# Compact linear motor stage

## Who needs it
Builders of chip-assembly, inspection and laboratory machines move cameras, probes and pick-up heads along one short axis. They want a linear motor stage that arrives as one unit: bolt it down, screw on the load, plug in the drive.

## Goals
- Stroke: at least 200 mm.
- Payload: 4 kg, on the top or the side, held by M3 screws.
- Thrust: 16 N in moves that fill up to 15% of the time, 7 N without a pause, 60 N for half a second.
- Speed: 2.5 m/s with a light load.
- Position readout: 2 µm or finer.
- Smooth at creeping speed. Unpowered, it moves by hand with under 5 N and without detents.

## Limits
- Envelope, moving parts and connectors included: 370 mm long, 85 mm wide, 40 mm high.
- Mass: 2.1 kg.
- It survives 4 kg running into either end at 1 m/s.
- It survives an 80 N snag on its cables.

## Where it works
- Level, in clean-room air at 10 to 40 °C.

## What it fits
- A flat machine bed, with M4 screws from below.
- A 48 V three-phase servo drive that reads Hall signals, a winding temperature sensor and RS-422 encoder pairs.
- Two machine cables with nine-way D-sub connectors (IEC 60807-3, shell size E) of opposite gender, with 4-40 UNC locks 25.0 mm apart. The machine's cable chain can bring them to any point on the stage.

## Making it
- 400 a year, in small lots.
- The maker is a precision machine shop with a coil-winding bench.
- No press tools, and only simple single-cavity moulds.
- Longer strokes with the same cross-section will follow, so tooling for a shared section is acceptable.

The designer's answer:

**Which motor, and which half moves**

The worst loads are 60 N of thrust, 4 kg on the carriage, and a crash. With about 0.3 kg of carriage, the crash is ½ × 4.3 × 1² = 2.15 J. I design for 72 N and 2.5 J.

An iron-core motor gives more thrust for its size, but it has detents and pulls hard on the guide. The brief rules out detents, so I take an ironless coil blade between two rows of magnets. Moving the magnets would free the cables, but the winding would have to grow by the whole stroke, from 65 to 268 mm, and be switched in sections. The coils move, and all the wiring rides with them. Only the machine's two cables flex.

**Getting it under 40 mm**

With the slot upright beside the rail, the blade and its holder reach 33 mm from tip to back. A 6 mm slot wall, 0.5 mm of clearance and a 6 mm carriage roof make 45.5 mm, which is too high. So the slot lies flat and its upper plate carries the rail. The stack is 5.5 mm of steel, a 9 mm slot, 5.5 mm of steel, a 9 mm guide and a 6 mm roof: 35 mm.

The plates are S235, which carries flux well and mills and grinds easily. Flux isn't what sizes them: 0.7 T × 7.5 / π over 5.5 mm is only 0.3 T, and leakage between the magnets about doubles it. The bed screws set the lower one, and the upper one matches it. An M4 thread 3.7 mm deep plus its run-out leaves a 0.75 mm floor under the magnets. Two millimetres more on each plate would add 0.33 kg and break the mass limit.

The rows attract each other with about 0.7² / 4µ0 × 300 × 25 mm² = 730 N. A 6 mm bar along the closed side and a block at each end hold the plates apart. All three are ground to one height, because that height sets the gap.

**Filling a 4 mm gap**

Magnets 2.5 mm thick leave 4.0 mm between their faces. The blade is 3.4 mm thick, so it has 0.3 mm a side. The magnets are 25 × 6.5 mm at 7.5 mm pitch, and the 1 mm between them takes a spacing comb during gluing.

Coils laid side by side would leave their eyes empty. I overlap twelve identical coils at 5 mm pitch, every second one upside down. Each eye but the outer two takes one leg of each neighbour, so the legs stand side by side at the full 3 mm of copper height. The end turns are pressed to half height at the tip, and at the root they spread into a Y.

Each phase has 4 × 40 turns and two legs of 19.8 mm. In 0.7 T that is 4.4 N/A, or 9.4 N per rms amp over three phases. End turns that still lie in the field add a little, so I rate it at 9.8, to be tested. The wire is 0.72 × 0.22 mm. About 9.6 m a phase gives 1.3 Ω warm. At 2.5 m/s and 60 N the drive needs √6 × (8.2 + 8.0) = 40 V, so 40 turns suit the 48 V bus.

At 0.8 A, which is 8 N, the loss is 3 × 0.8² × 1.3 = 2.5 W. The air gaps alone pass about 0.026 × 2 × 25 × 65 mm² / 0.3 mm = 0.28 W/K, so the rise is around 9 K before the holder helps. Holding 18 N without a pause would mean 13 W. I don't claim that.

The coils are potted in epoxy, their roots inside an aluminium bar with a Y-shaped groove, which keys the blade and draws heat from its root. A die is justified here because longer motors use the same section. Three Hall switches and a thermistor sit on the end turns, in resin at one end of the bar.

**Guide and position**

Two narrow rails would have to be set parallel. One wide miniature rail, 14 mm across, resists roll by itself, and it lies against a shoulder. Two preloaded blocks 43 mm apart take pitch and yaw: 4 kg overhung by 50 mm adds 40 × 50 / 43 = 47 N a block, against a rating of 1.2 kN.

A magnetic scale would sit close to the motor's own magnets, so I use an optical tape with a 1 µm read head. The tape lies on a ledge of the upper plate. The head hangs 1.5 mm above it, against faces cut in one set-up with the block seats, so it needs no adjustment.

**The carriage and its plugs**

The carriage is an L milled from 6061 bar. Its roof sits on the blocks, and its leg reaches down to the coil bar. At 400 a year milling beats any die, and it asks for round pocket corners and stock drills. Payload threads are on the top and the back. On the plugs' side the cables' hoods run 2 mm off the face, and would leave room only for a thin bracket. The back stands 7.5 mm out past the track, so its threads end short of the block screws, and a long load passes the end plates with 1 mm to spare.

The connectors stand in a milled aluminium box on the leg, side by side at 13 mm. Phases, earth and Hall signals use the pin connector; the encoder and thermistor use the socket. The lead loops are long enough to solder the cups outside the box. Bare seats earth both shells.

**Running into the end**

The carriage is 75 mm long between polyurethane bumpers 278 mm apart, which gives 203 mm of stroke. Plain 10 mm blocks of 90 Shore A would leave 225 mm, but at about 1.08 kN/mm they would stop 2.15 J with 2.2 kN, and a 4 kg load takes 2.0 kN of that. With its centre 25 mm above the carriage, it would put 2,000 × 28 / 43 = 1.3 kN on a guide block, over the 1.2 kN rating; 25 mm out from the back, 2,000 × 47.5 / 43 = 2.2 kN. Such a bumper would also bear on the guide block's end cap.

So each bumper is a U, 21 mm long, in 80 Shore A. Its two arms pass beside the rail and press on the carriage alone. They are 8 × 11.5 mm each and should give about 10.8 MPa × 184 mm² / 20 mm = 0.10 kN/mm at first. They stiffen as they shorten, and I reckon that 2.5 J squeezes them 6.2 mm at 0.94 kN. I design their neighbours for 1.2 kN. At the stops the blade is still 14 mm short of the end spacers, so it stays clear.

The force bends the end plate at its upper screw row: 1,200 N × 10.75 mm over about 190 mm³ is 68 MPa. The arms also stand 12.5 mm outside the screws: 600 N × 12.5 mm over about 65 mm³ is 115 MPa. 6061-T6 yields at about 275 MPa, so it bears both. Each upper screw sees 1.15 kN if the plate pivots on the lower yoke's top edge. That is 230 MPa in an M3, which a class 70 stainless screw bears, as it yields at 450 MPa. The parts list must still name that class.

**Order of assembly**

1. Press the dowels into the lower plate and glue the magnets on both plates with the comb.
2. Place the spacers, then let the upper plate down the dowels in a screw jig, since 730 N can't be held by hand.
3. Fit the rail, blocks and scale.
4. Nest, wire and pot the coils in their bar.
5. Slide the blade into the slot from the open side, on shims. Lower the carriage, with its read head, onto the blocks, screw it to blocks and bar, and pull the shims.
6. Fit the earth lug, the pins that the leads are tied to and the connector box, solder the cups, seat the connectors and close the cover.
7. Fit the bumpers and end plates.

Magnets, rail and blocks, scale, read head, connectors and fasteners are bought.

**Check against the brief**

- Stroke: met, 203 mm.
- Envelope: met, 332 × 84 × 35 mm.
- Mass: met by calculation, 1.89 kg.
- Payload: met, with 16 threads on the top and 8 in the side that faces away from the plugs.
- Thrust: 18 N in moves, 8 N without a pause and 72 N peak by calculation, with all coils between magnets at both stops. For 15% of the time, 18 N heats like 18 × √0.15 = 7 N without a pause. Half a second at 72 N puts in 3 × 7.3² × 1.3 × 0.5 = 104 J, or 7 K in 41 g of copper. To be tested.
- Speed: the voltage is enough; guide and read head to be tested.
- Readout: met, 1 µm.
- Detents: none, as the blade has no iron. Smooth creeping and a hand push under 5 N: to be tested, since preload and seals decide them.
- Crash: met by calculation for a load centred up to 25 mm above the carriage, or 25 mm out from its back. At 2.15 J the bumper pushes with 0.85 kN, and a 4 kg load takes 0.8 kN of that. On the top it puts 800 × 32 / 43 = 0.6 kN on a block. On the back, 49 mm from the bumper's middle, it twists the carriage on its rail and puts 800 × 49 / 43 = 0.9 kN on a block. Both are under the 1.2 kN rating, which a load centred about 40 mm out from the back would reach. The brief gives no centre, so the buyer must confirm it. The bumper's stiffness is an estimate, so the crash is to be tested with both loads.
- Cable snag: met for a straight pull. At 100 N on the outer connector each box screw sees about 100 × 21.25 / 15.8 / 2 = 67 N, against about 2.3 kN at yield in class 70. A sideways pull is to be tested.
- Bed and drive: met, with ten M4 threads below and a pin for every line that the drive reads.
- Connectors: open until the buyer confirms hoods slimmer than the 13 mm pitch. If they are wider, the connectors must move apart.
- Clean-room air at 10 to 40 °C: particles and winding temperature to be tested.
- Making: met. The bumper and the blade each take a simple single-cavity mould, the coil bar a die for the shared section, and nothing is stamped in the shop.

These weak spots stay open:

- A loaded runaway at peak force over the stroke carries 72 × 0.203 = 15 J. No bumper this small takes that, so the drive must trip on following error. Whether the buyer's drive does is still to be asked.
- The blade has only 0.3 mm a side, and the guide alone centres it. The tolerances must be added up before release.
- The slot is open to dirt, so the stage is only for clean air like the brief's.
- A bed screw that is too long jams in its blind hole, so the buyer must be told the 3.7 mm thread depth.
- Connectors 13 mm apart need slim cable hoods.
- The thermistor returns through the other connector, so both cables must be in before it reads. The drive must be set to stay off without that reading.
- Two of the bar's screws lie behind the connector box.

design.py (build123d, millimetres) builds the pieces and their assembly, and ends with product, the parts list, where each made piece names the folder of its shop programs. Its other words: bodies: what moves as one, the first standing still; joins: how the copies of a body hold; joints: a tree, each at 0 in the pose drawn; stops: copies that meet at the end of a range; order: each copy with the way it comes from, and how far; show: about six seconds of the product at work; stands: false if it is held, hung or bolted down; mounted: what a wall, door or bench holds; in_place: wound, tied or threaded where it sits; carries: the load of its use; yearly: how many are made in a year; spec: the ratings, loads, sizes and flows of such a product; harnesses: wires and cables with their ends, holds and runs, cut to length. Part 1 of 2:

FILE: design.py
"""Compact linear motor stage: an ironless coil blade between two rows of magnets drives a carriage along a wide miniature rail.
The travel is y; x = 0 is the middle of the rail, and the magnet slot opens toward +x."""
from build123d import *

# Threads, by their diameter
UNC_4_40 = 2.85
PITCH = {2: 0.4, 2.5: 0.45, UNC_4_40: 0.635, 3: 0.5, 4: 0.7}
CORE = {2: 1.6, 2.5: 2.05, UNC_4_40: 2.25, 3: 2.5, 4: 3.3}
CLEAR = {2: 2.4, 2.5: 2.9, 3: 3.4}
HEAD_BORE = {2.5: 5.2, 3: 6}
HEAD_SINK = {2.5: 2.7, 3: 3.1}
THREAD_DEPTH = 6  # of the blind holes that the stage's own screws enter
RUN_OUT = 1  # drilled beyond a blind thread
SHORT_RUN = 1.5  # the same in pitches, under the user's screws: one that is too long jams there, over a closed floor
EDGE = 0.3

# Track
TRACK_L, RUN = 320, 300  # RUN: length of the magnet rows, rail and scale
BACK, FRONT = -14.5, 18.5
TRACK_W, MID_X = FRONT - BACK, (BACK + FRONT) / 2
YOKE_T, YOKE_R, SPACER_H = 5.5, 1.5, 9
SLOT_Z = YOKE_T + SPACER_H / 2
UPPER_Z = YOKE_T + SPACER_H
SEAT_Z = UPPER_Z + YOKE_T
FLANGE_X, FLANGE_T, FLANGE_R = 25.5, 2.5, 6
SEAT_X, LEDGE_STEP = 13.5, 1
SHOULDER_H, RELIEF = 0.8, (1.5, 0.3)  # the rail is pushed against a shoulder behind it, with a groove at its foot
LEDGE_X, LEDGE_T, LEDGE_R = 22.5, 1.5, 4
LEDGE_TOP = YOKE_T - LEDGE_STEP
SPACER_W, SPACER_L = 6, RUN - 1
END_L, END_R = (TRACK_L - RUN) / 2, 2.5
END_THREAD = 5.5
RAIL_PITCH = 30
RAIL_HOLES = [(0, RAIL_PITCH * (i + 0.5) - RUN / 2) for i in range(RUN // RAIL_PITCH)]
STACK_X = BACK + 4
SPACER_YS = [y + RAIL_PITCH / 2 for _, y in RAIL_HOLES[:-1]]
END_YS = [s * (TRACK_L - END_L) / 2 for s in (-1, 1)]
STACK_HOLES = [(STACK_X, y) for y in SPACER_YS + END_YS]
TIE_X, TIE_SPOT, TIE_SINK = 15, 6.5, 1.8  # the screws that tie the slot's open side; the bumpers pass over their heads
TIE_HOLES = [(TIE_X, y) for y in END_YS]
DOWEL_D, DOWEL_L, DOWEL_Z = 3, 20, 0.5  # pressed into the lower yoke; they set the magnets' comb and guide the upper yoke down
DOWEL_SLIP, DOWEL_CLEAR = 3.02, 3.2  # their holes in the upper yoke and the spacer bar
DOWEL_SLOT = 4  # the upper yoke's second hole is long, so the dowels' distance may scatter
DOWELS = [(STACK_X, y) for _, y in (RAIL_HOLES[0], RAIL_HOLES[-1])]
BED_XS, BED_DEPTH = (-4, 14), 3.7  # blind M4 from below
BED_HOLES = [(x, y) for x in BED_XS for y in SPACER_YS[::2]]

# Magnets and scale: north faces south across the slot, and each next pair is reversed
POLE_PITCH, MAGNET_W, MAGNET_T, MAGNET_EDGE = 7.5, 6.5, 2.5, 0.2
MAGNET_L = 25
MAGNET_X = FRONT - MAGNET_L / 2
MAGNET_YS = [POLE_PITCH * (i + 0.5) - RUN / 2 for i in range(round(RUN / POLE_PITCH))]
SCALE_X, SCALE_W, SCALE_T = 18.5, 6, 0.2  # the tape is laid by an applicator that rides on a guide block, so it follows the rail

# End plates and bumpers
PLATE_W, PLATE_H, PLATE_T, PLATE_BEVEL = 46, 34, 6, 3  # wider than the track, to back the bumpers' arms
PLATE_LIFT = 0.1  # a plate is set on a shim, so that it ends above the mounting face
COLUMN, SPACER_COLUMN = 6.5, 7.5  # the screws' distance from the plate's middle
LOWER_ROW, UPPER_ROW, BUMPER_ROW = 3.4, UPPER_Z + YOKE_T / 2, 28
LOWER_SCREWS, UPPER_SCREWS, BUMPER_SCREWS = [[(s * COLUMN, z) for s in (-1, 1)] for z in (LOWER_ROW, UPPER_ROW, BUMPER_ROW)]
PLATE_HOLES = {3: LOWER_SCREWS + UPPER_SCREWS + BUMPER_SCREWS, 2.5: [(s * SPACER_COLUMN, SLOT_Z) for s in (-1, 1)]}
BUMPER_L, BUMPER_H, BUMPER_EDGE, BUMPER_HOLE = 21, 11.5, 1, 3.6
BUMPER_ARM, BUMPER_BASE = 8, 6  # the arms' width, and the thickness of the base that joins them
INSERT_D, INSERT_L = 4, 4
OVERRUN, CRASH = 3, 1200

# Ball guide, to the wide miniature size 7
RAIL_W, RAIL_H, RAIL_HOLE, RAIL_SINK, RAIL_EDGE = 14, 5.2, 3.5, 3.5, 0.2
RACE_Z, RACE_R, RACE_PLAY, RAIL_GAP = 4, 0.7, 0.03, 0.2
BLOCK_W, BLOCK_L, BLOCK_H, BLOCK_LIFT, CAP_L = 25, 21.2, 9, 1.5, 5.2
BLOCK_GRID, BLOCK_THREAD = (19, 10), 3  # M3 x 3 as sold: a screw enters 2.5
RETURN_X, RETURN_Z, RETURN_D = 10, 3.2, 2.4  # the balls' return tubes
GREASE_Z, GREASE_D, GREASE_DEPTH = 7.2, 1, 2
BLOCK_YS = (-21.5, 21.5)

# Carriage: y from its middle
CARRIAGE_Y = 37
CARRIAGE_L, SIDE_X, TOP_Z, LEG_X, LEG_Z = 75, 32.5, 35, 26, 1.5
BACK_X = -22  # the back stands out past the track and the end plates, for the payload's side threads
TOP_BEVEL, END_BEVEL = 0.8, 0.5
STEP_X, LIP_GAP = 23.2, 0.2
ROOF_Z, SKIRT_Z = SEAT_Z + BLOCK_H, SEAT_Z + BLOCK_LIFT
STOP_Y = (TRACK_L - CARRIAGE_L) / 2 - BUMPER_L
BLOCK_SINK = 3.5  # of the screws' heads
BLOCK_HOLES = [(i * BLOCK_GRID[0] / 2, y + j * BLOCK_GRID[1] / 2) for y in BLOCK_YS for j in (-1, 1) for i in (-1, 1)]
LOAD_GRID, SIDE_ROWS, LOAD_DEPTH = (12, 22), (24.5, 31.5), 4.5  # blind M3 for the payload: 16 on top, 8 in the back, away from the plugs
LOAD_XS = [(BACK + SIDE_X) / 2 + LOAD_GRID[0] * (i - 1.5) for i in range(4)]
LOAD_YS = [LOAD_GRID[1] * (i - 1.5) for i in range(4)]
TOP_HOLES = [(x, y) for x in LOAD_XS for y in LOAD_YS]
SIDE_HOLES = [(y, z) for y in LOAD_YS for z in SIDE_ROWS]
HEAD_X, HEAD_Y, HEAD_GRID = 19.4, -5, (4.4, 13)
HEAD_HOLES = [(HEAD_X + s * HEAD_GRID[0], HEAD_Y + s * HEAD_GRID[1]) for s in (-1, 1)]
HEAD_SIZE = (2 * (LEG_X - HEAD_X), 32, 6.3)  # its side lies on the leg, which sets yaw and offset; its seat sets the gap
HEAD_NOTCH, HEAD_WINDOW, HEAD_EAR, HEAD_SEAT_Z = (5, 6), (6, 8, 0.3), 4, 27
POCKET_YS, POCKET_R = (-26, 22), 4.5
WAY_Y, WAY_D = 27.5, 3.5
MOTOR_WAY, HALL_WAY, HEAD_WAY = WAYS = (WAY_Y, 11.3), (WAY_Y, 15.2), (15, 23.3)  # holes for the leads: power below, signals above
WAY_SLOT = 2.5  # up to the Hall way: the carriage is lowered over the blade's leads
SLEEVE_D, SLEEVE_BORE, SLEEVE_L = 3.6, 2.3, 8  # 4 x 3 sleeving, as it sits squeezed in those holes; it stands over their edges
SLEEVE_XS = (LEG_X, LEG_X + 1, (LEG_X + SIDE_X - SLEEVE_L) / 2)  # their inner ends; the second leaves room for the Hall leads' bend
POWER_PEG, SIGNAL_PEG = PEGS = (23.5, 11.5), (28, 22.5)  # the leads' loops are tied to these
PEG_D, PEG_L, PEG_DEPTH = 2, 20, 6
EARTH, EARTH_TURN, SIDE_DEPTH = (19.5, 14), 135, 7.5

# Coil blade: z from the middle of the slot
BAR_X, BAR_H, BAR_L = 19, 14, 74
BLADE_T, BLADE_TIP = 3.4, -7
BLADE_L = CARRIAGE_L - 2 * OVERRUN  # in the slot the blade ends short of the carriage
ROOT = [(19.9, BLADE_T / 2), (21.7, 3), (23.6, 2.2), (22.5, 0)]  # half of the Y that keys the blade in its bar, kept clear of the threads
BLADE_SECTION = [(BLADE_TIP, BLADE_T / 2), *ROOT, *[(x, -z) for x, z in ROOT[-2::-1]], (BLADE_TIP, -BLADE_T / 2)]
MODULES, MODULE_PITCH, BAR_HOLE_Y, BAR_ROW = 4, 2 * POLE_PITCH, -31.5, 5
BAR_HOLES = [(BAR_HOLE_Y + MODULE_PITCH * i, s * BAR_ROW) for i in range(MODULES) for s in (-1, 1)]  # the last pair lies behind the box
NOTCH_Y, NOTCH_Z = 16.5, -1  # beyond its last screws the bar is cut down, and resin holds the Hall board and the leads' joints
EXITS = [(LEG_X, WAY_Y, z - SLOT_Z) for z in (MOTOR_WAY[1], HALL_WAY[1] - 0.5)]  # where the leads leave the resin, the Hall leads still rising
EXIT_L, LEAD_ROOMS = 3, {(3.4, 12, 3.2): (23.7, 23, 0.6), (2, 13.5, 2.6): (24.5, WAY_Y, 4.3)}  # size and middle, for phase and Hall leads

# Winding: each coil spans one pole, and its eye is filled by one leg of each neighbour. Every second coil lies upside down, so that their
# end turns pass each other: at the tip these are pressed to half their height, at the root they rise into the arms of the Y
COIL_LEG, COIL_T, EYE_R = POLE_PITCH / 3, 3, 0.3
COIL_W, COIL_PITCH = POLE_PITCH + COIL_LEG, 2 * COIL_LEG
COIL_TIP, COIL_ROOT, EYE_TIP, EYE_ROOT = -6.8, 22, -1.8, 18
COIL_RISE = (21.6, 2.6)
COIL_YS = [COIL_PITCH * (i - (3 * MODULES - 1) / 2) for i in range(3 * MODULES)]
COILS = [Location((0, y, 0), (180 * (i % 2), 0, 0)) for i, y in enumerate(COIL_YS)]
TURNS, WIRE = 40, (0.72, 0.22)  # flat wire in four rows of ten; 1.3 ohm a phase when warm
LINK_W = 0.6  # what the wires from coil to coil take up in the resin
AMPS = 0.8  # rms over moves and rests: at 9.8 N/A that is 8 N without a pause, or the rated thrust for a sixth of the time
FORCE, PEAK_FORCE = 18, 72  # N: rated thrust of a move, and peak for a second, at 7.3 A
MOVE_AMPS = 1.85  # at the rated thrust; the leads bear it without a pause

# Hall board: it lies on the end turns, and reads the field before the upper magnets' ends
BOARD_SIZE = (6.4, 19, 0.4)
BOARD_AT = ((BAR_X + LEG_X) / 2, 27, COIL_RISE[1])
# The sensors lie over the last two coils' middles and one pitch on, so they switch where the voltage between two phases passes zero
SENSORS = [(-0.9, COIL_YS[-1] + COIL_PITCH * i - BOARD_AT[1]) for i in (-1, 0, 1)]
SENSOR_H, BESIDE = 1.12, 1  # SOT-23; a capacitor and a resistor lie side by side between two sensors
CAPACITORS, RESISTORS = [[(x + s * BESIDE, y + s * COIL_PITCH / 2) for x, y in SENSORS] for s in (-1, 1)]
THERMISTOR = (-0.9, -8.2)
BOARD_PARTS = {(3.5, 3, 1.2): SENSORS, (1.6, 0.8, 0.6): [*CAPACITORS, *RESISTORS, THERMISTOR]}
BOARD_HOLE, PAD_X = 0.7, 1.9
BOARD_PADS = [(PAD_X, y + s * COIL_PITCH / 4) for _, y in SENSORS for s in (-1, 1)]

# Connector box: its origin is the middle of the front face
BOX_W, BOX_H, BOX_L, COVER_T = 29.5, 31.5, 25, 4
BOX_AT = (SIDE_X + BOX_W / 2, 5.5, LEG_Z + BOX_H / 2)
WINDOW, WINDOW_DEPTH, WINDOW_R = (24.5, 20), 11, 3.2  # it clears the solder cups and their sleeves
ROOM_H, ROOM_DEPTH, ROOM_WALL, ROOM_R = 16, 19.5, 5.5, 3.5
BOX_HOLE_Y, BOX_ROW = 15.8, 12
BOX_SINK = 18.5
BOX_HOLES = [(BOX_HOLE_Y, s * BOX_ROW) for s in (-1, 1)]
BOX_SEATS = [(BOX_AT[1] + y, BOX_AT[2] + z) for y, z in BOX_HOLES]
COVER_HOLES, COVER_DEPTH = [(12, 8.7), (-11, -11.5)], 4.7

# Nine-way D-sub connectors: shell size E of IEC 60807-3, with 4-40 UNC screw locks
DSUB_XS, DSUB_POSTS, DSUB_HOLE = (-6.5, 6.5), 25, 3.05  # so close, the cables' plugs need slim hoods
DSUB_FLANGE, DSUB_PLUG, DSUB_SOCKET, DSUB_REAR = (12.5, 30.8, 0.8), (9.2, 17.7), (7.9, 16.3), (10.7, 19.3)
DSUB_WALL, DSUB_R, DSUB_NOSE, DSUB_BACK, DSUB_CUP, PIN_D = 0.4, 2.6, 6.8, 4, 7, 1
PIN_ROWS, PIN_PITCH = 2.84, 2.77
PINS = [(PIN_ROWS / 2, PIN_PITCH * i) for i in range(-2, 3)] + [(-PIN_ROWS / 2, PIN_PITCH * (i + 0.5)) for i in range(-2, 2)]
POSTS = [(x, s * DSUB_POSTS / 2) for x in DSUB_XS for s in (-1, 1)]
POST_HEX, POST_H, POST_STUD, POST_THREAD = 4.75, 5.2, 5.8, 4
TAG_RING, TAG_HOLE, TAG_T, TAG_L, TAG_W, TAG_EYE = 5.5, 3.2, 0.3, 7, 3, 1.4  # earth lug
WASHER_D, WASHER_HOLE, WASHER_T = 6, 3.2, 0.4  # DIN 6798 A, under the lug: its teeth bite through the anodising; drawn flat

UP = (Align.CENTER, Align.CENTER, Align.MIN)
DOWN = (Align.CENTER, Align.CENTER, Align.MAX)
TO_TOP, TO_BED, TO_SIDE, TO_BACK, TO_NEAR, TO_FAR = (0, 0, 0), (180, 0, 0), (0, 90, 0), (0, -90, 0), (90, 0, 0), (-90, 0, 0)  # the way that a hole opens


def places(points, turn=TO_TOP):
    return [Location(p, turn) for p in points]


def tapped(points, turn, d, depth, short=False):
    """Blind threads."""
    with Locations(*places(points, turn)):
        Cylinder(d / 2, depth, align=DOWN, mode=Mode.SUBTRACT)
        Cylinder(CORE[d] / 2, depth + (SHORT_RUN * PITCH[d] if short else RUN_OUT), align=DOWN, mode=Mode.SUBTRACT)


def counterbored(points, turn, d, sink=None):
    with Locations(*places(points, turn)):
        CounterBoreHole(CLEAR[d] / 2, HEAD_BORE[d] / 2, sink or HEAD_SINK[d])


def strip(front, radius):
    """Plan of a yoke from its back to a front edge with round corners."""
    with BuildSketch() as plan:
        with Locations((BACK, 0)):
            Rectangle(front - BACK, TRACK_L, align=(Align.MIN, Align.CENTER))
        fillet(plan.vertices().group_by(Axis.X)[-1], radius)
    return plan.sketch


def end_threads(z):
    for side, turn in ((-1, TO_NEAR), (1, TO_FAR)):
        tapped([(MID_X + s * COLUMN, side * TRACK_L / 2, z) for s in (-1, 1)], turn, 3, THREAD_DEPTH)


def make_lower_yoke():
    with BuildPart() as yoke:
        extrude(strip(FRONT, YOKE_R), YOKE_T)
        extrude(strip(FLANGE_X, FLANGE_R), FLANGE_T)
        with Locations(*STACK_HOLES, *TIE_HOLES):
            Hole(3 / 2)
        with Locations(*DOWELS):
            Hole(DOWEL_D / 2)
        tapped(BED_HOLES, TO_BED, 4, BED_DEPTH, short=True)
        end_threads(LOWER_ROW)
    return yoke.part


def make_upper_yoke():
    with BuildPart() as yoke:
        extrude(strip(FRONT, YOKE_R), YOKE_T)
        extrude(Pos(Z=LEDGE_TOP - LEDGE_T) * strip(LEDGE_X, LEDGE_R), LEDGE_T)
        with Locations((SEAT_X, 0, LEDGE_TOP)):  # the ledge for the scale
            Box(TRACK_W, TRACK_L, LEDGE_STEP, align=(Align.MIN, Align.CENTER, Align.MIN), mode=Mode.SUBTRACT)
        with Locations((-RAIL_W / 2, 0, YOKE_T)):
            Box(-RAIL_W / 2 - BACK, TRACK_L, SHOULDER_H, align=(Align.MAX, Align.CENTER, Align.MIN))
            Box(RELIEF[0], TRACK_L, RELIEF[1], align=(Align.MIN, Align.CENTER, Align.MAX), mode=Mode.SUBTRACT)
        with Locations(*RAIL_HOLES):
            Hole(3 / 2)
        with Locations(DOWELS[0]):
            Hole(DOWEL_SLIP / 2)
        with BuildSketch(), Locations(DOWELS[1]):
            SlotOverall(DOWEL_SLOT, DOWEL_SLIP, rotation=90)
        extrude(amount=YOKE_T + SHOULDER_H, mode=Mode.SUBTRACT)
        counterbored([(x, y, YOKE_T) for x, y in STACK_HOLES], TO_TOP, 3)
        with Locations(*[(x, y, YOKE_T) for x, y in TIE_HOLES]):
            CounterBoreHole(CLEAR[3] / 2, TIE_SPOT / 2, TIE_SINK)
        end_threads(UPPER_ROW - UPPER_Z)
    return yoke.part


def make_spacer_bar():
    with BuildPart() as bar:
        Box(SPACER_W, SPACER_L, SPACER_H)
        with Locations(*[(0, y) for y in SPACER_YS]):
            Hole(CLEAR[3] / 2)
        with Locations(*[(0, y) for _, y in DOWELS]):
            Hole(DOWEL_CLEAR / 2)
    return bar.part


def make_end_spacer():
    with BuildPart() as spacer:
        with Locations((MID_X, 0)):
            Box(TRACK_W, END_L, SPACER_H)
        fillet(spacer.edges().filter_by(Axis.Z).group_by(Axis.X)[-1].sort_by(Axis.Y)[0], END_R)
        with Locations((STACK_X, 0), (TIE_X, 0)):
            Hole(CLEAR[3] / 2)
        tapped([(MID_X + x, -END_L / 2, 0) for x, _ in PLATE_HOLES[2.5]], TO_NEAR, 2.5, END_THREAD)
    return spacer.part


def make_end_plate():
    with BuildPart() as plate:
        with Locations((0, 0, PLATE_LIFT)):
            Box(PLATE_W, PLATE_T, PLATE_H - PLATE_LIFT, align=(Align.CENTER, Align.MAX, Align.MIN))
        chamfer(plate.faces().sort_by(Axis.Y)[0].edges().sort_by(Axis.Z)[1:], PLATE_BEVEL)
        for d, holes in PLATE_HOLES.items():
            counterbored([(x, -PLATE_T, z) for x, z in holes], TO_NEAR, d)
    return plate.part


def make_bumper():
    """A U whose arms pass beside the rail and press on the carriage alone. One shape serves both ends: at the far end it lies upside down."""
    with BuildPart() as bumper:
        Box(PLATE_W, BUMPER_L, BUMPER_H, align=(Align.CENTER, Align.MIN, Align.CENTER))
        with Locations((0, BUMPER_BASE, 0)):
            Box(PLATE_W - 2 * BUMPER_ARM, BUMPER_L, BUMPER_H, align=(Align.CENTER, Align.MIN, Align.CENTER), mode=Mode.SUBTRACT)
        chamfer(bumper.edges().group_by(Axis.Y)[-1], BUMPER_EDGE)
        with Locations(*places([(x, 0, 0) for x, _ in BUMPER_SCREWS], TO_NEAR)):
            CounterBoreHole(BUMPER_HOLE / 2, INSERT_D / 2, INSERT_L)
    return bumper.part


def make_carriage():
    bar_top, lip = SLOT_Z + BAR_H / 2, -BLOCK_W / 2 - LIP_GAP
    with BuildPart() as carriage:
        with BuildSketch(Plane.XZ):
            Polygon((BACK_X, SKIRT_Z), (lip, SKIRT_Z), (lip, ROOF_Z), (BLOCK_W / 2, ROOF_Z), (BLOCK_W / 2, SKIRT_Z), (STEP_X, SKIRT_Z),
                    (STEP_X, bar_top), (LEG_X, bar_top), (LEG_X, LEG_Z), (SIDE_X, LEG_Z), (SIDE_X, TOP_Z), (BACK_X, TOP_Z), align=None)
        extrude(amount=CARRIAGE_L / 2, both=True)
        chamfer(carriage.edges().filter_by(Axis.Y).group_by(Axis.Z)[-1], TOP_BEVEL)
        for side in (-1, 1):
            with Locations(Location((0, side * CARRIAGE_L / 2, TOP_Z), (45, 0, 0))):
                Box(2 * CARRIAGE_L, END_BEVEL * 2**0.5, END_BEVEL * 2**0.5, mode=Mode.SUBTRACT)
        with BuildSketch(Plane.XY.offset(HEAD_SEAT_Z)):  # pocket for the read head
            with Locations((0, POCKET_YS[0])):
                RectangleRounded(LEG_X, POCKET_YS[1] - POCKET_YS[0], POCKET_R, align=Align.MIN)
        extrude(amount=bar_top - HEAD_SEAT_Z, mode=Mode.SUBTRACT)
        counterbored([(x, y, TOP_Z) for x, y in BLOCK_HOLES], TO_TOP, 3, BLOCK_SINK)
        with Locations(*[(x, y, TOP_Z) for x, y in HEAD_HOLES]):
            Hole(2 / 2, TOP_Z - HEAD_SEAT_Z)
        tapped([(x, y, TOP_Z) for x, y in TOP_HOLES], TO_TOP, 3, LOAD_DEPTH, short=True)
        counterbored([(SIDE_X, y, SLOT_Z + z) for y, z in BAR_HOLES], TO_SIDE, 2.5)
        tapped([(BACK_X, y, z) for y, z in SIDE_HOLES], TO_BACK, 3, LOAD_DEPTH, short=True)
        tapped([(SIDE_X, y, z) for y, z in (*BOX_SEATS, EARTH)], TO_SIDE, 3, SIDE_DEPTH)
        with Locations(*places([(SIDE_X, y, z) for y, z in PEGS], TO_SIDE)):
            Hole(PEG_D / 2, SIDE_DEPTH)
        with Locations(*places([(SIDE_X, y, z) for y, z in WAYS], TO_SIDE)):
            Hole(WAY_D / 2, SIDE_X - LEG_X)
        with Locations((LEG_X, *HALL_WAY)):
            Box(SIDE_X - LEG_X, WAY_SLOT, HALL_WAY[1], align=(Align.MIN, Align.CENTER, Align.MAX), mode=Mode.SUBTRACT)
    return carriage.part


def bar_end():
    """The part of the coil bar that resin replaces."""
    with BuildPart() as end:
        with Locations((BAR_X, NOTCH_Y, NOTCH_Z)):
            Box(LEG_X - BAR_X, BAR_L / 2 - NOTCH_Y, BAR_H / 2 - NOTCH_Z, align=Align.MIN)
    return end.part


def make_coil_bar():
    with BuildPart() as bar:
        with Locations((BAR_X, 0)):
            Box(LEG_X - BAR_X, BAR_L, BAR_H, align=(Align.MIN, Align.CENTER, Align.CENTER))
        with BuildSketch(Plane.XZ):
            Polygon(*BLADE_SECTION, align=None)
        extrude(amount=BAR_L / 2, both=True, mode=Mode.SUBTRACT)
        add(bar_end(), mode=Mode.SUBTRACT)
        with Locations(*places([(LEG_X, y, z) for y, z in BAR_HOLES], TO_SIDE)):
            Hole(2.5 / 2)
    return bar.part


def make_coil():
    """The room that a coil fills."""
    half, legs = COIL_T / 2, (EYE_TIP + EYE_R, EYE_ROOT - EYE_R)
    with BuildPart() as coil:
        with BuildSketch():
            with Locations((COIL_TIP, 0)):
                RectangleRounded(COIL_ROOT - COIL_TIP, COIL_W, COIL_LEG, align=(Align.MIN, Align.CENTER))
            with Locations((EYE_TIP, 0)):
                RectangleRounded(EYE_ROOT - EYE_TIP, COIL_W - 2 * COIL_LEG, EYE_R, align=(Align.MIN, Align.CENTER), mode=Mode.SUBTRACT)
        extrude(amount=COIL_T, both=True)
        with BuildSketch(Plane.XZ):  # seen from the side
            Polygon((COIL_TIP, 0), (legs[0], 0), (legs[0], -half), (legs[1], -half), (legs[1], 0), (COIL_ROOT, 0),
                    (COIL_ROOT, COIL_RISE[1]), COIL_RISE, (ROOT[0][0], half), (COIL_TIP, half), align=None)
        extrude(amount=COIL_W, both=True, mode=Mode.INTERSECT)
    return coil.part


def make_hall_board():
    with BuildPart() as board:
        Box(*BOARD_SIZE, align=UP)
        with Locations(*BOARD_PADS):
            Hole(BOARD_HOLE / 2)
    return board.part


def make_blade():
    """The resin round the coils and the Hall board. Its skin is closed, and holds a ply of glass cloth on each face"""
    coil, board = make_coil(), make_hall_board()
    with BuildPart() as blade:
        with BuildSketch(Plane.XZ):
            Polygon(*BLADE_SECTION, align=None)
        extrude(amount=BAR_L / 2, both=True)
        with Locations((BAR_X, 0)), GridLocations(1, BLADE_L + OVERRUN, 1, 2):
            Box(BAR_X - BLADE_TIP, OVERRUN, BLADE_T, align=(Align.MAX, Align.CENTER, Align.CENTER), mode=Mode.SUBTRACT)
        add(bar_end())
        with Locations(*places(EXITS, TO_SIDE)):
            Hole(SLEEVE_BORE / 2, EXIT_L)
        for size, middle in LEAD_ROOMS.items():
            with Locations(middle):
                Box(*size, mode=Mode.SUBTRACT)
        with Locations(*COILS):
            add(coil, mode=Mode.SUBTRACT)
        with Locations((COIL_ROOT, 0)):
            Box(LINK_W, len(COILS) * COIL_PITCH, COIL_T + LINK_W, mode=Mode.SUBTRACT)
        with Locations(BOARD_AT):
            add(board, mode=Mode.SUBTRACT)
        for size, spots in BOARD_PARTS.items():
            with Locations(Pos(BOARD_AT) * Pos(Z=BOARD_SIZE[2])), Locations(*spots):
                Box(*size, align=UP, mode=Mode.SUBTRACT)
    return blade.part


def make_connector_box():
    with BuildPart() as box:
        Box(BOX_W, BOX_L, BOX_H, align=(Align.CENTER, Align.MIN, Align.CENTER))
        chamfer(box.edges().filter_by(Axis.Y, reverse=True), EDGE)
        with BuildSketch(Plane.XZ):
            RectangleRounded(*WINDOW, WINDOW_R)
        extrude(amount=-WINDOW_DEPTH, mode=Mode.SUBTRACT)
        with BuildSketch(Plane.XZ.offset(-BOX_L)):  # room for the leads, open toward the carriage
            with Locations((-ROOM_WALL, 0)):
                RectangleRounded(BOX_W, ROOM_H, ROOM_R)
        extrude(amount=ROOM_DEPTH, mode=Mode.SUBTRACT)
        tapped([(x, 0, z) for x, z in POSTS], TO_NEAR, UNC_4_40, THREAD_DEPTH)
        tapped([(x, BOX_L, z) for x, z in COVER_HOLES], TO_FAR, 2.5, COVER_DEPTH)
        counterbored([(BOX_W / 2, y, z) for y, z in BOX_HOLES], TO_SIDE, 3, BOX_SINK)
    return box.part


def make_box_cover():
    with BuildPart() as cover:
        Box(BOX_W, COVER_T, BOX_H, align=(Align.CENTER, Align.MIN, Align.CENTER))
        chamfer(cover.edges().filter_by(Axis.Y, reverse=True), EDGE)
        with Locations(*places([(x, 0, z) for x, z in COVER_HOLES], TO_NEAR)):
            Hole(CLEAR[2.5] / 2)
    return cover.part


# Bought parts
def make_magnet():
    with BuildPart() as magnet:
        Box(MAGNET_L, MAGNET_W, MAGNET_T, align=UP)
        chamfer(magnet.edges().filter_by(Axis.Z), MAGNET_EDGE)
    return magnet.part


def make_scale():
    with BuildPart() as tape:
        Box(SCALE_W, RUN, SCALE_T, align=UP)
    return tape.part


def make_rail():
    with BuildPart() as rail:
        with BuildSketch(Plane.XZ) as section:
            Rectangle(RAIL_W, RAIL_H, align=(Align.CENTER, Align.MIN))
            chamfer(section.vertices(), RAIL_EDGE)
            with Locations(*[(s * (RAIL_W / 2 + RAIL_GAP), RACE_Z) for s in (-1, 1)]):
                Circle(RACE_R, mode=Mode.SUBTRACT)
        extrude(amount=RUN / 2, both=True)
        with Locations(*[(x, y, RAIL_H) for x, y in RAIL_HOLES]):
            CounterBoreHole(RAIL_HOLE / 2, HEAD_BORE[3] / 2, RAIL_SINK)
    return rail.part


def saddle(length, inset):
    """A length of the guide block's section."""
    with BuildPart() as body:
        with BuildSketch(Plane.XZ):
            with Locations((0, BLOCK_LIFT)):
                Rectangle(BLOCK_W - 2 * inset, BLOCK_H - BLOCK_LIFT - inset, align=(Align.CENTER, Align.MIN))
            Rectangle(RAIL_W + 2 * RAIL_GAP, 2 * (RAIL_H + RAIL_GAP), mode=Mode.SUBTRACT)
            with Locations(*[(s * (RAIL_W / 2 + RAIL_GAP), RACE_Z) for s in (-1, 1)]):
                Circle(RACE_R - RACE_PLAY)
        extrude(amount=length / 2, both=True)
    return body.part


def make_guide_block():
    with BuildPart() as block:
        add(saddle(BLOCK_L, 0))
        with Locations((0, 0, BLOCK_H)), GridLocations(*BLOCK_GRID, 2, 2):
            Hole(3 / 2, BLOCK_THREAD)
        with Locations(*places([(s * RETURN_X, 0, RETURN_Z) for s in (-1, 1)], TO_NEAR)):
            Hole(RETURN_D / 2)
    return block.part


def make_ball_return():
    """A block's two end caps with their seals, and the tubes between them."""
    with BuildPart() as frame:
        with Locations(*places([(s * RETURN_X, 0, RETURN_Z) for s in (-1, 1)], TO_NEAR)):
            Cylinder(RETURN_D / 2, BLOCK_L)
        with GridLocations(1, BLOCK_L + CAP_L, 1, 2):
            add(saddle(CAP_L, 0.1))
        with Locations(*places([(0, s * (BLOCK_L / 2 + CAP_L), GREASE_Z) for s in (-1, 1)], TO_NEAR)):
            Hole(GREASE_D / 2, GREASE_DEPTH)
    return frame.part


def make_read_head():
    ears = [(x - HEAD_X, y - HEAD_Y, -HEAD_EAR) for x, y in HEAD_HOLES]
    with BuildPart() as head:
        Box(*HEAD_SIZE, align=DOWN)
        with Locations(*ears):
            Box(*HEAD_NOTCH, HEAD_SIZE[2], align=DOWN, mode=Mode.SUBTRACT)
            Hole(CLEAR[2] / 2)
        with Locations((SCALE_X - HEAD_X, 0, -HEAD_SIZE[2])):  # the optics' window
            Box(*HEAD_WINDOW, align=UP, mode=Mode.SUBTRACT)
    return head.part


def dee(size, inset=0):
    """The D of a connector, its long side toward +x."""
    with BuildSketch() as outline:
        Trapezoid(size[1] + 0.8 - 2 * inset, size[0] - 2 * inset, 80, rotation=90)
        fillet(outline.vertices(), DSUB_R - inset)
    return outline.sketch


def make_dsub_shell(nose):
    with BuildPart() as shell:
        Box(*DSUB_FLANGE, align=UP)
        fillet(shell.edges().filter_by(Axis.Z), 1)
        extrude(dee(nose), DSUB_NOSE)
        extrude(dee(DSUB_REAR), -DSUB_BACK)
        extrude(dee(nose, DSUB_WALL), DSUB_NOSE, both=True, mode=Mode.SUBTRACT)
        with GridLocations(1, DSUB_POSTS, 1, 2):
            Hole(DSUB_HOLE / 2)
    return shell.part


def make_dsub_insert(nose, height):
    with BuildPart() as insert:
        extrude(Pos(Z=-DSUB_BACK) * dee(nose, DSUB_WALL), DSUB_BACK + height)
        with Locations(*PINS):
            Hole(PIN_D / 2)
    return insert.part


def make_dsub_contact(height):
    with BuildPart() as contact:
        with Locations((0, 0, -DSUB_CUP)):
            Cylinder(PIN_D / 2, DSUB_CUP + height, align=UP)
        fillet(contact.edges().sort_by(Axis.Z)[-1], 0.4)
    return contact.part


def make_post():
    with BuildPart() as post:
        with BuildSketch():
            RegularPolygon(POST_HEX / 2, 6, major_radius=False)
        extrude(amount=POST_H)
        Cylinder(UNC_4_40 / 2, POST_STUD, align=DOWN)
        with Locations((0, 0, POST_H)):
            Hole(UNC_4_40 / 2, POST_THREAD)
    return post.part


def make_earth_tag():
    with BuildPart() as tag:
        with BuildSketch():
            SlotCenterPoint((0, -TAG_L / 2), (0, 0), TAG_W)
            Circle(TAG_RING / 2)
            Circle(TAG_HOLE / 2, mode=Mode.SUBTRACT)
            with Locations((0, -TAG_L)):
                Circle(TAG_EYE / 2, mode=Mode.SUBTRACT)
        extrude(amount=TAG_T)
    return tag.part


def make_lock_washer():
    with BuildPart() as washer:
        Cylinder(WASHER_D / 2, WASHER_T, align=UP)
        Hole(WASHER_HOLE / 2)
    return washer.part


def make_sleeve():
    with BuildPart() as sleeve:
        Cylinder(SLEEVE_D / 2, SLEEVE_L, align=UP)
        Hole(SLEEVE_BORE / 2)
    return sleeve.part


def make_insert():
    with BuildPart() as insert:
        Cylinder(INSERT_D / 2, INSERT_L, align=DOWN)
        Hole(3 / 2)
    return insert.part


def make_dowel(d=DOWEL_D, length=DOWEL_L):
    """Parallel pin to ISO 2338."""
    with BuildPart() as dowel:
        Cylinder(d / 2, length, align=UP)
        chamfer(dowel.edges().filter_by(GeomType.CIRCLE), EDGE)
    return dowel.part


def make_screw(d, length):
    """Socket cap screw to ISO 4762."""
    head, key = {2: (3.8, 1.5), 2.5: (4.5, 2), 3: (5.5, 2.5)}[d]
    with BuildPart() as screw:
        Cylinder(head / 2, d, align=UP)
        Cylinder(d / 2, length, align=DOWN)
        ends = screw.edges().filter_by(GeomType.CIRCLE).sort_by(Axis.Z)
        chamfer([ends[0], ends[-1]], d / 10)
        with BuildSketch(Plane.XY.offset(d)):
            RegularPolygon(key / 2, 6, major_radius=False)
        extrude(amount=-0.55 * d, mode=Mode.SUBTRACT)
    return screw.part

# Where the groups stand
CARRIAGE = Location((0, CARRIAGE_Y, 0))
BLADE = CARRIAGE * Location((0, 0, SLOT_Z))
BOX = CARRIAGE * Location(BOX_AT)
PLUG, SOCKET = [BOX * Location((x, 0, 0), TO_NEAR) for x in DSUB_XS]
PLATES = [Location((MID_X, -TRACK_L / 2, 0)), Location((MID_X, TRACK_L / 2, 0), (0, 0, 180))]
BUMPERS = [Location((MID_X, -TRACK_L / 2, BUMPER_ROW)), Location((MID_X, TRACK_L / 2, BUMPER_ROW), (180, 0, 0))]
TAG = CARRIAGE * Location((SIDE_X + WASHER_T, *EARTH), TO_SIDE) * Rot(Z=-EARTH_TURN)
BLOCKS = [CARRIAGE * Location((0, y, SEAT_Z)) for y in BLOCK_YS]

if __name__ == "__main__":
    magnet, coil, caps, post, insert = make_magnet(), make_coil(), make_ball_return(), make_post(), make_insert()
    spacer, plate, bumper, dowel, block, sleeve = make_end_spacer(), make_end_plate(), make_bumper(), make_dowel(), make_guide_block(), make_sleeve()
    pin, contact, peg = make_dsub_contact(DSUB_NOSE - 0.6), make_dsub_contact(DSUB_FLANGE[2]), make_dowel(PEG_D, PEG_L)
    m2x8, m25x8, m3x5, m3x6, m3x8, m3x16 = [make_screw(*size) for size in ((2, 8), (2.5, 8), (3, 5), (3, 6), (3, 8), (3, 16))]
    assembly = Compound(children=[
        Location() * make_lower_yoke(),  # Lower yoke-1
        Location((0, 0, UPPER_Z)) * make_upper_yoke(),  # Upper yoke-1
        Location((STACK_X, 0, SLOT_Z)) * make_spacer_bar(),  # Spacer bar-1
        Location((0, END_YS[0], SLOT_Z)) * spacer,  # End spacer-1
        Location((0, END_YS[1], SLOT_Z), (180, 0, 0)) * spacer,  # End spacer-2
        *[Location((x, y, DOWEL_Z)) * dowel for x, y in DOWELS],  # Dowel
        *[Location((MAGNET_X, y, z)) * magnet for z in (YOKE_T, UPPER_Z - MAGNET_T) for y in MAGNET_YS],  # Magnet
        *[Location((x, y, SEAT_Z - HEAD_SINK[3])) * m3x16 for x, y in STACK_HOLES],  # Stack screw
        *[Location((x, y, SEAT_Z - TIE_SINK)) * m3x16 for x, y in TIE_HOLES],  # Tie screw
        Location((0, 0, SEAT_Z)) * make_rail(),  # Rail-1
        *[Location((x, y, SEAT_Z + RAIL_H - RAIL_SINK)) * m3x6 for x, y in RAIL_HOLES],  # Rail screw
        Location((SCALE_X, 0, SEAT_Z - LEDGE_STEP)) * make_scale(),  # Scale-1
        *[at * plate for at in PLATES],  # End plate
        *[at * Location((x, HEAD_SINK[3] - PLATE_T, z), TO_NEAR) * m3x8 for at in PLATES for x, z in LOWER_SCREWS + UPPER_SCREWS],  # Plate screw
        *[at * Location((x, HEAD_SINK[3] - PLATE_T, z), TO_NEAR) * m3x6 for at in PLATES for x, z in BUMPER_SCREWS],  # Bumper screw
        *[at * Location((x, HEAD_SINK[2.5] - PLATE_T, z), TO_NEAR) * m25x8 for at in PLATES for x, z in PLATE_HOLES[2.5]],  # Spacer screw
        *[at * bumper for at in BUMPERS],  # Bumper
        *[at * Location((s * COLUMN, 0, 0), TO_NEAR) * insert for at in BUMPERS for s in (-1, 1)],  # Bumper insert
        *[at * block for at in BLOCKS],  # Guide block
        *[at * caps for at in BLOCKS],  # Ball return
        CARRIAGE * make_carriage(),  # Carriage-1
        *[CARRIAGE * Location((x, y, TOP_Z - BLOCK_SINK)) * m3x5 for x, y in BLOCK_HOLES],  # Block screw
        BLADE * make_coil_bar(),  # Coil bar-1
        BLADE * make_blade(),  # Blade-1
        *[BLADE * at * coil for at in COILS],  # Coil
        BLADE * Location(BOARD_AT) * make_hall_board(),  # Hall board-1
        *[BLADE * Location((SIDE_X - HEAD_SINK[2.5], y, z), TO_SIDE) * m25x8 for y, z in BAR_HOLES],  # Bar screw
        CARRIAGE * Location((HEAD_X, HEAD_Y, HEAD_SEAT_Z)) * make_read_head(),  # Read head-1
        *[CARRIAGE * Location((x, y, HEAD_SEAT_Z - HEAD_EAR), TO_BED) * m2x8 for x, y in HEAD_HOLES],  # Head screw
        *[CARRIAGE * Location((x, *way), TO_SIDE) * sleeve for x, way in zip(SLEEVE_XS, WAYS)],  # Lead sleeve
        *[CARRIAGE * Location((SIDE_X - PEG_DEPTH, y, z), TO_SIDE) * peg for y, z in PEGS],  # Tie peg
        CARRIAGE * Location((SIDE_X, *EARTH), TO_SIDE) * make_lock_washer(),  # Earth washer-1
        TAG * make_earth_tag(),  # Earth tag-1
        CARRIAGE * Location((SIDE_X + TAG_T + WASHER_T, *EARTH), TO_SIDE) * m3x6,  # Earth screw-1
        BOX * make_connector_box(),  # Connector box-1
        *[BOX * Location((BOX_W / 2 - BOX_SINK, y, z), TO_SIDE) * m3x16 for y, z in BOX_HOLES],  # Box screw
        BOX * Location((0, BOX_L, 0)) * make_box_cover(),  # Box cover-1
        *[BOX * Location((x, BOX_L + COVER_T, z), TO_FAR) * m25x8 for x, z in COVER_HOLES],  # Cover screw
        PLUG * make_dsub_shell(DSUB_PLUG),  # Power plug shell-1
        PLUG * make_dsub_insert(DSUB_PLUG, DSUB_FLANGE[2]),  # Power plug insert-1
        *[PLUG * Location(at) * pin for at in PINS],  # Power plug pin
        SOCKET * make_dsub_shell(DSUB_SOCKET),  # Signal socket shell-1
        SOCKET * make_dsub_insert(DSUB_SOCKET, DSUB_NOSE),  # Signal socket insert-1
        *[SOCKET * Location(at) * contact for at in PINS],  # Signal socket contact
        *[BOX * Location((x, -DSUB_FLANGE[2], z), TO_NEAR) * post for x, z in POSTS],  # Connector post
    ])


def copies(name, last, first=1):
    return [f"{name}-{i}" for i in range(first, last + 1)]


def put(names, way=(0, 0, 1), travel=30):
    return {"put": names, "from": way, "travel": travel}


def made(folder, material, finish):
    return {"folder": folder, "material": material, "finish": finish}


def screw(size):
    """The stage shakes: all but the earth screw go in with thread locker."""
    return {"bought": f"ISO4762 {size}", "finish": "stainless steel"}


X, Y, NX, NY, NZ = (1, 0, 0), (0, 1, 0), (-1, 0, 0), (0, -1, 0), (0, 0, -1)

TAIL_D, JOINT_L = 0.45, 1
HEAD_LEADS = (17.5, HEAD_Y + HEAD_SIZE[1] / 2, 24)  # where they leave the read head
GRIP_X, LASH_X = LEG_X + 3, 44  # where the sleeves and the ties hold
# Net, pin, colour, amps. On the plug, earth and ground stand between the phases and the Hall lines
PHASE_WIRES = [("U", "plug.4", "brown", MOVE_AMPS), ("V", "plug.5", "black", MOVE_AMPS), ("W", "plug.9", "grey", MOVE_AMPS)]
HALL_WIRES = [("TEMP", "socket.9", "pink", 0.001), ("HALL1", "plug.1", "yellow", 0.002), ("+5V", "plug.7", "orange", 0.02),
              ("HALL2", "plug.2", "green", 0.002), ("GND", "plug.8", "black", 0.02), ("HALL3", "plug.6", "blue", 0.002)]
HEAD_WIRES = [("ENC_5V", "socket.1", "brown", 0.1), ("ENC_0V", "socket.2", "white", 0.1), ("A+", "socket.3", "red", 0.03), ("A-", "socket.4", "blue", 0.03),
              ("B+", "socket.5", "yellow", 0.03), ("B-", "socket.6", "green", 0.03), ("Z+", "socket.7", "violet", 0.03), ("Z-", "socket.8", "grey", 0.03)]
# Net, coil, its start (-1) or finish (1), the coil to whose start that tail is soldered: four coils in series a phase, in star
LINKS = [(f"{'UVW'[i % 3]}{i // 3 + 1}", i + 1, 1, i + 4) for i in range(len(COILS) - 3)] + [("STAR", n, -1, 2) for n in (1, 3)]


def spot(frame, *point):
    return [round(v, 2) for v in (frame * Pos(*point)).position]


def led(*points):
    """Places on the carriage along which the fitter leads a run."""
    return [spot(CARRIAGE, *point) for point in points]


def coil_end(n, by, side=0, rise=COIL_T / 2, **more):
    """A wire's end on the root of coil n; in a coil that lies upside down, start and finish change places."""
    return {"on": f"Coil-{n}", "by": by, "at": spot(BLADE, COIL_ROOT + WIRE[1] / 2, COIL_YS[n - 1] + side * COIL_LEG / 2, rise if n % 2 else -rise), **more}


def cups(connector, on, numbers):
    """Solder cups, each under shrink sleeve. A plug's pins are numbered as the mirror image of a socket's."""
    side = -1 if connector is PLUG else 1
    pins = {str(n): spot(connector, PINS[n - 1][0], side * PINS[n - 1][1], -DSUB_CUP) for n in numbers}
    return {"on": on, "by": "solder", "at": [round(sum(v) / len(v), 2) for v in zip(*pins.values())], "out": Y, "pins": pins}


def grip(n):
    return {"by": f"Lead sleeve-{n}", "at": spot(CARRIAGE, GRIP_X, *WAYS[n - 1]), "along": X, "after": f"Lead sleeve-{n}"}


def lash(n, y, z):
    """A tie on a peg; it is drawn tight from behind, once the connectors are seated and the slack is back in the box."""
    return {"tie": f"Tie peg-{n}", "at": spot(CARRIAGE, LASH_X, y, z), "along": X, "after": "Connector post-1"}


def winding():
    ends, runs, cables = {}, [], []
    for net, n, side, m in LINKS:
        a, b, tail, joint = f"c{n}_to_{m}", f"c{m}_from_{n}", coil_end(n, "lead", side), coil_end(m, "solder", -1)
        way = Vector(joint["at"]) - Vector(tail["at"])
        ends |= {a: {**tail, "out": list(way)}, b: {**joint, "out": list(-way)}}
        runs.append([a, round(way.length - JOINT_L, 2), b])
        cables.append({"kind": "1x0.16 enamelled wire", "d": TAIL_D, "from": a, "to": b, "cores": [[net, "1", "1", "orange", MOVE_AMPS]]})
    return {"name": "Winding", "after": "Coil-11", "ends": ends, "runs": runs, "cables": cables}


# The blade's leads are etched PTFE, cast into its resin. Each run to a connector makes a loop, so that the cups are soldered outside the box.
# Power lies on the box's floor, signals above it. Both shells are earthed through bare seats: flange on box, box on carriage.
HARNESSES = [
    winding(),
    {"name": "Power", "after": "Coil-11",
     "ends": {"U": coil_end(10, "solder", rise=0.3, out=(1, 3, 0.3)), "V": coil_end(11, "solder", out=(1, 3, 0)), "W": coil_end(12, "solder", rise=0.3, out=(1, 0, 0.7)),
              "earth": {"on": "Earth tag-1", "by": "solder", "at": spot(TAG, 0, -TAG_L, TAG_T), "out": X, "after": "Earth screw-1"},
              "plug": cups(PLUG, "Power plug insert-1", (3, 4, 5, 9))},
     "holds": {"sleeve": grip(1), "tie": lash(1, 25, 13)},
     "runs": [["U", 13.4, "sleeve"], ["V", 8.7, "sleeve"], ["W", 6.3, "sleeve"], ["sleeve", 15.5, *led((LEG_X + SLEEVE_L, *MOTOR_WAY)), "tie"], ["earth", 12.5, "tie"],
              ["tie", 34, *led((51, 27.5, 11.5), (54, 24.5, 12), (51, 21, 11.5), (44, 19, 12.5)), "plug"]],
     "wires": [*[[net, f"{net}.1", pin, f"AWG24 PTFE {colour}", amps] for net, pin, colour, amps in PHASE_WIRES],
               ["PE", "earth.1", "plug.3", "AWG24 PTFE green-yellow"]]},
    {"name": "Feedback", "after": "Hall board-1",
     "ends": {"hall": {"board": "Hall board-1", "ref": "J1", "out": (0.7, 0, 1)},  # the leads lean toward their exit
              "head": {"on": "Read head-1", "by": "lead", "at": spot(CARRIAGE, *HEAD_LEADS), "out": Y, "row": X, "pitch": 0.8, "after": "Head screw-1"},
              "plug": cups(PLUG, "Power plug insert-1", (1, 2, 6, 7, 8)), "socket": cups(SOCKET, "Signal socket insert-1", range(1, 10))},
     "holds": {"hall_sleeve": grip(2), "head_sleeve": grip(3), "tie": lash(2, 26, 20.5)},
     "runs": [["hall", 4.5, "hall_sleeve", 17.2, *led((LEG_X + SLEEVE_L, *HALL_WAY)), "tie"], ["head", 14.2, "head_sleeve", 20.6, *led((LEG_X + SLEEVE_L, *HEAD_WAY)), "tie"],
              ["tie", 33, *led((52, 28, 22), (54, 24.5, 22.5), (51, 21, 23), (44, 19.5, 22.5)), "plug"],
              ["tie", 27, *led((49, 28, 19), (53, 28.5, 16), (54.5, 25, 15.5)), "socket"]],
     "wires": [[net, f"{end}.{i}", pin, f"{size} PTFE {colour}", amps] for end, size, wires in (("hall", "AWG28", HALL_WIRES), ("head", "AWG30", HEAD_WIRES))
               for i, (net, pin, colour, amps) in enumerate(wires, 1)]},
]

STEEL, ALUMINIUM, PROFILE_ALLOY = "mild steel S235", "aluminium 6061-T6", "aluminium 6063-T6"
GUIDE = "profile rail guide block, wide miniature 7, preloaded, 1.2 kN"
POWER, SIGNAL = "D-sub plug 9 way, solder cups, 5 A", "D-sub socket 9 way, solder cups, 5 A"
POWER_PARTS = ["Power plug shell-1", "Power plug insert-1", *copies("Power plug pin", 9)]
SIGNAL_PARTS = ["Signal socket shell-1", "Signal socket insert-1", *copies("Signal socket contact", 9)]
POTTED = ["Coil bar-1", *copies("Coil", 12), "Hall board-1"]


def end_steps(n, way):
    """An end plate with its bumper."""
    # The inserts aren't pushed in: the bumper is moulded over them
    return [{"group": f"bumper {n}", "steps": [put([f"Bumper-{n}"]), put(copies("Bumper insert", 2 * n, 2 * n - 1), way)]},
            put([f"@bumper {n}"], way), put([f"End plate-{n}"], way),
            put(copies("Plate screw", 4 * n, 4 * n - 3) + copies("Spacer screw", 2 * n, 2 * n - 1) + copies("Bumper screw", 2 * n, 2 * n - 1), way)]


product = {
    "name": "Compact linear motor stage",
    "yearly": 400,
    "pieces": {
        "Lower yoke": made("lower_yoke", STEEL, "nickel"),
        "Upper yoke": made("upper_yoke", STEEL, "nickel"),
        "Spacer bar": made("spacer_bar", STEEL, "nickel"),
        "End spacer": made("end_spacer", STEEL, "nickel"),
        "End plate": made("end_plate", ALUMINIUM, "aluminium"),
        "Bumper": made("bumper", "rubber PU", "#38393b rubber"),
        "Carriage": made("carriage", ALUMINIUM, "aluminium"),
        "Coil bar": made("coil_bar", PROFILE_ALLOY, "#33321c anodised aluminium"),
        "Coil": made("coil", "copper winding", "copper"),
        "Hall board": made("hall_board", "FR4", "green plastic"),
        "Blade": made("blade", "cast epoxy", "#303033 plastic"),
        "Connector box": made("connector_box", ALUMINIUM, "aluminium"),
        "Box cover": made("box_cover", ALUMINIUM, "aluminium"),
        "Magnet": {"bought": "block magnet NdFeB N52M 25 x 6.5 x 2.5, poles on the large faces, laid alternating", "material": "magnet NdFeB", "finish": "nickel", "grams": 3},
        "Rail": {"bought": "profile rail, wide miniature 7, 300 long", "material": "hardened stainless steel", "finish": "stainless steel", "grams": 155},
        "Guide block": {"bought": GUIDE, "material": "hardened stainless steel", "finish": "stainless steel", "grams": 17,
                        "threads": [{"male": False, "d": 3, "pitch": PITCH[3], "from": [*at.position + (0, 0, BLOCK_H)], "to": [*at.position + (0, 0, BLOCK_H - BLOCK_THREAD)]}
                                    for at in GridLocations(*BLOCK_GRID, 2, 2)]},
        "Ball return": {"bought": GUIDE, "material": "acetal (POM)", "finish": "black plastic", "grams": 2},
        "Scale": {"bought": "encoder tape scale 6 x 300, 20 micron, with index mark, self-adhesive", "material": "stainless steel", "finish": "chrome", "grams": 3},
        "Read head": {"bought": "optical encoder read head 5 V 0.5 W, 1 micron, RS-422 pairs for A, B and index, eight PTFE leads AWG30",
                      "material": "aluminium", "finish": "black plastic", "grams": 5},
        "Power plug shell": {"bought": POWER, "material": "steel", "finish": "nickel", "grams": 3},
        "Power plug insert": {"bought": POWER, "material": "PBT-GF30 V0", "finish": "white plastic", "grams": 1},
        "Power plug pin": {"bought": POWER, "material": "brass", "finish": "gold", "grams": 0.08},
        "Signal socket shell": {"bought": SIGNAL, "material": "steel", "finish": "nickel", "grams": 3},
        "Signal socket insert": {"bought": SIGNAL, "material": "PBT-GF30 V0", "finish": "#2c2c2e plastic", "grams": 2},
        "Signal socket contact": {"bought": SIGNAL, "material": "brass", "finish": "gold", "grams": 0.05},
        "Connector post": {"bought": "D-sub screw lock post 4-40 UNC", "material": "brass", "finish": "nickel", "grams": 1,
                           "threads": [{"male": True, "d": UNC_4_40, "pitch": PITCH[UNC_4_40], "from": [0, 0, 0], "to": [0, 0, -POST_STUD]},
                                       {"male": False, "d": UNC_4_40, "pitch": PITCH[UNC_4_40], "from": [0, 0, POST_H], "to": [0, 0, POST_H - POST_THREAD]}]},
        "Earth tag": {"bought": "earth solder lug, hole 3.2", "material": "brass, tinned", "finish": "tinned", "grams": 0.1},
        "Earth washer": {"bought": "serrated lock washer M3, DIN 6798 A, 3.2 x 6 x 0.4", "material": "stainless steel", "finish": "stainless steel", "grams": 0.05},
        "Lead sleeve": {"bought": "silicone sleeving 4 x 3, cut to length", "material": "silicone", "finish": "black rubber", "grams": 0.04},
        "Bumper insert": {"bought": "INSERT M3x4"},
        "Dowel": {"bought": "ISO2338 3x20", "finish": "stainless steel"},
        "Tie peg": {"bought": "ISO2338 2x20", "finish": "stainless steel"},
        "Stack screw": screw("M3x16"), "Tie screw": screw("M3x16"), "Rail screw": screw("M3x6"),
        "Plate screw": screw("M3x8"),
        "Spacer screw": screw("M2.5x8"), "Block screw": screw("M3x5"), "Bar screw": screw("M2.5x8"), "Head screw": screw("M2x8"),
        "Earth screw": screw("M3x6"), "Box screw": screw("M3x16"), "Cover screw": screw("M2.5x8"), "Bumper screw": screw("M3x6"),
    },
    "bodies": {
        "track": ["Lower yoke-1"],
        "carriage": ["Carriage-1", *copies("Guide block", 2), *copies("Ball return", 2), *copies("Block screw", 8), "Blade-1", *POTTED,
                     *copies("Bar screw", 8), "Read head-1", *copies("Head screw", 2), "Earth tag-1", "Earth washer-1", "Earth screw-1", *copies("Lead sleeve", 3), "Connector box-1",
                     *copies("Tie peg", 2), *copies("Box screw", 2), "Box cover-1", *copies("Cover screw", 2), *POWER_PARTS, *SIGNAL_PARTS, *copies("Connector post", 4)],
    },
    "joins": [
        *[[m, "Lower yoke-1", "glue"] for m in copies("Magnet", 40)],
        *[[m, "Upper yoke-1", "glue"] for m in copies("Magnet", 80, 41)],
        ["Scale-1", "Upper yoke-1", "glue"],
        *[[dowel, "Lower yoke-1", "press"] for dowel in copies("Dowel", 2)],
        *[[f"Coil-{i}", f"Coil-{i + step}", "glue"] for step in (1, 2) for i in range(1, len(COILS) + 1 - step)],
        ["Hall board-1", f"Coil-{len(COILS) - 1}", "glue"],
        *[[part, "Carriage-1", "press"] for part in copies("Lead sleeve", 3) + copies("Tie peg", 2)],
        *[["Blade-1", part, "overmould"] for part in POTTED],
        *[[f"Bumper-{(i + 1) // 2}", f"Bumper insert-{i}", "overmould"] for i in range(1, 5)],
    ],
    "joints": [{"name": "travel", "type": "slide", "on": "track", "moves": "carriage", "at": [0, CARRIAGE_Y, SEAT_Z + RACE_Z], "axis": Y,
                "range": [-STOP_Y - CARRIAGE_Y, STOP_Y - CARRIAGE_Y]}],
    "stops": [{"joint": "travel", "at": side * STOP_Y - CARRIAGE_Y, "between": ["Carriage-1", f"Bumper-{n}"]} for n, side in ((1, -1), (2, 1))],
    "harnesses": HARNESSES,
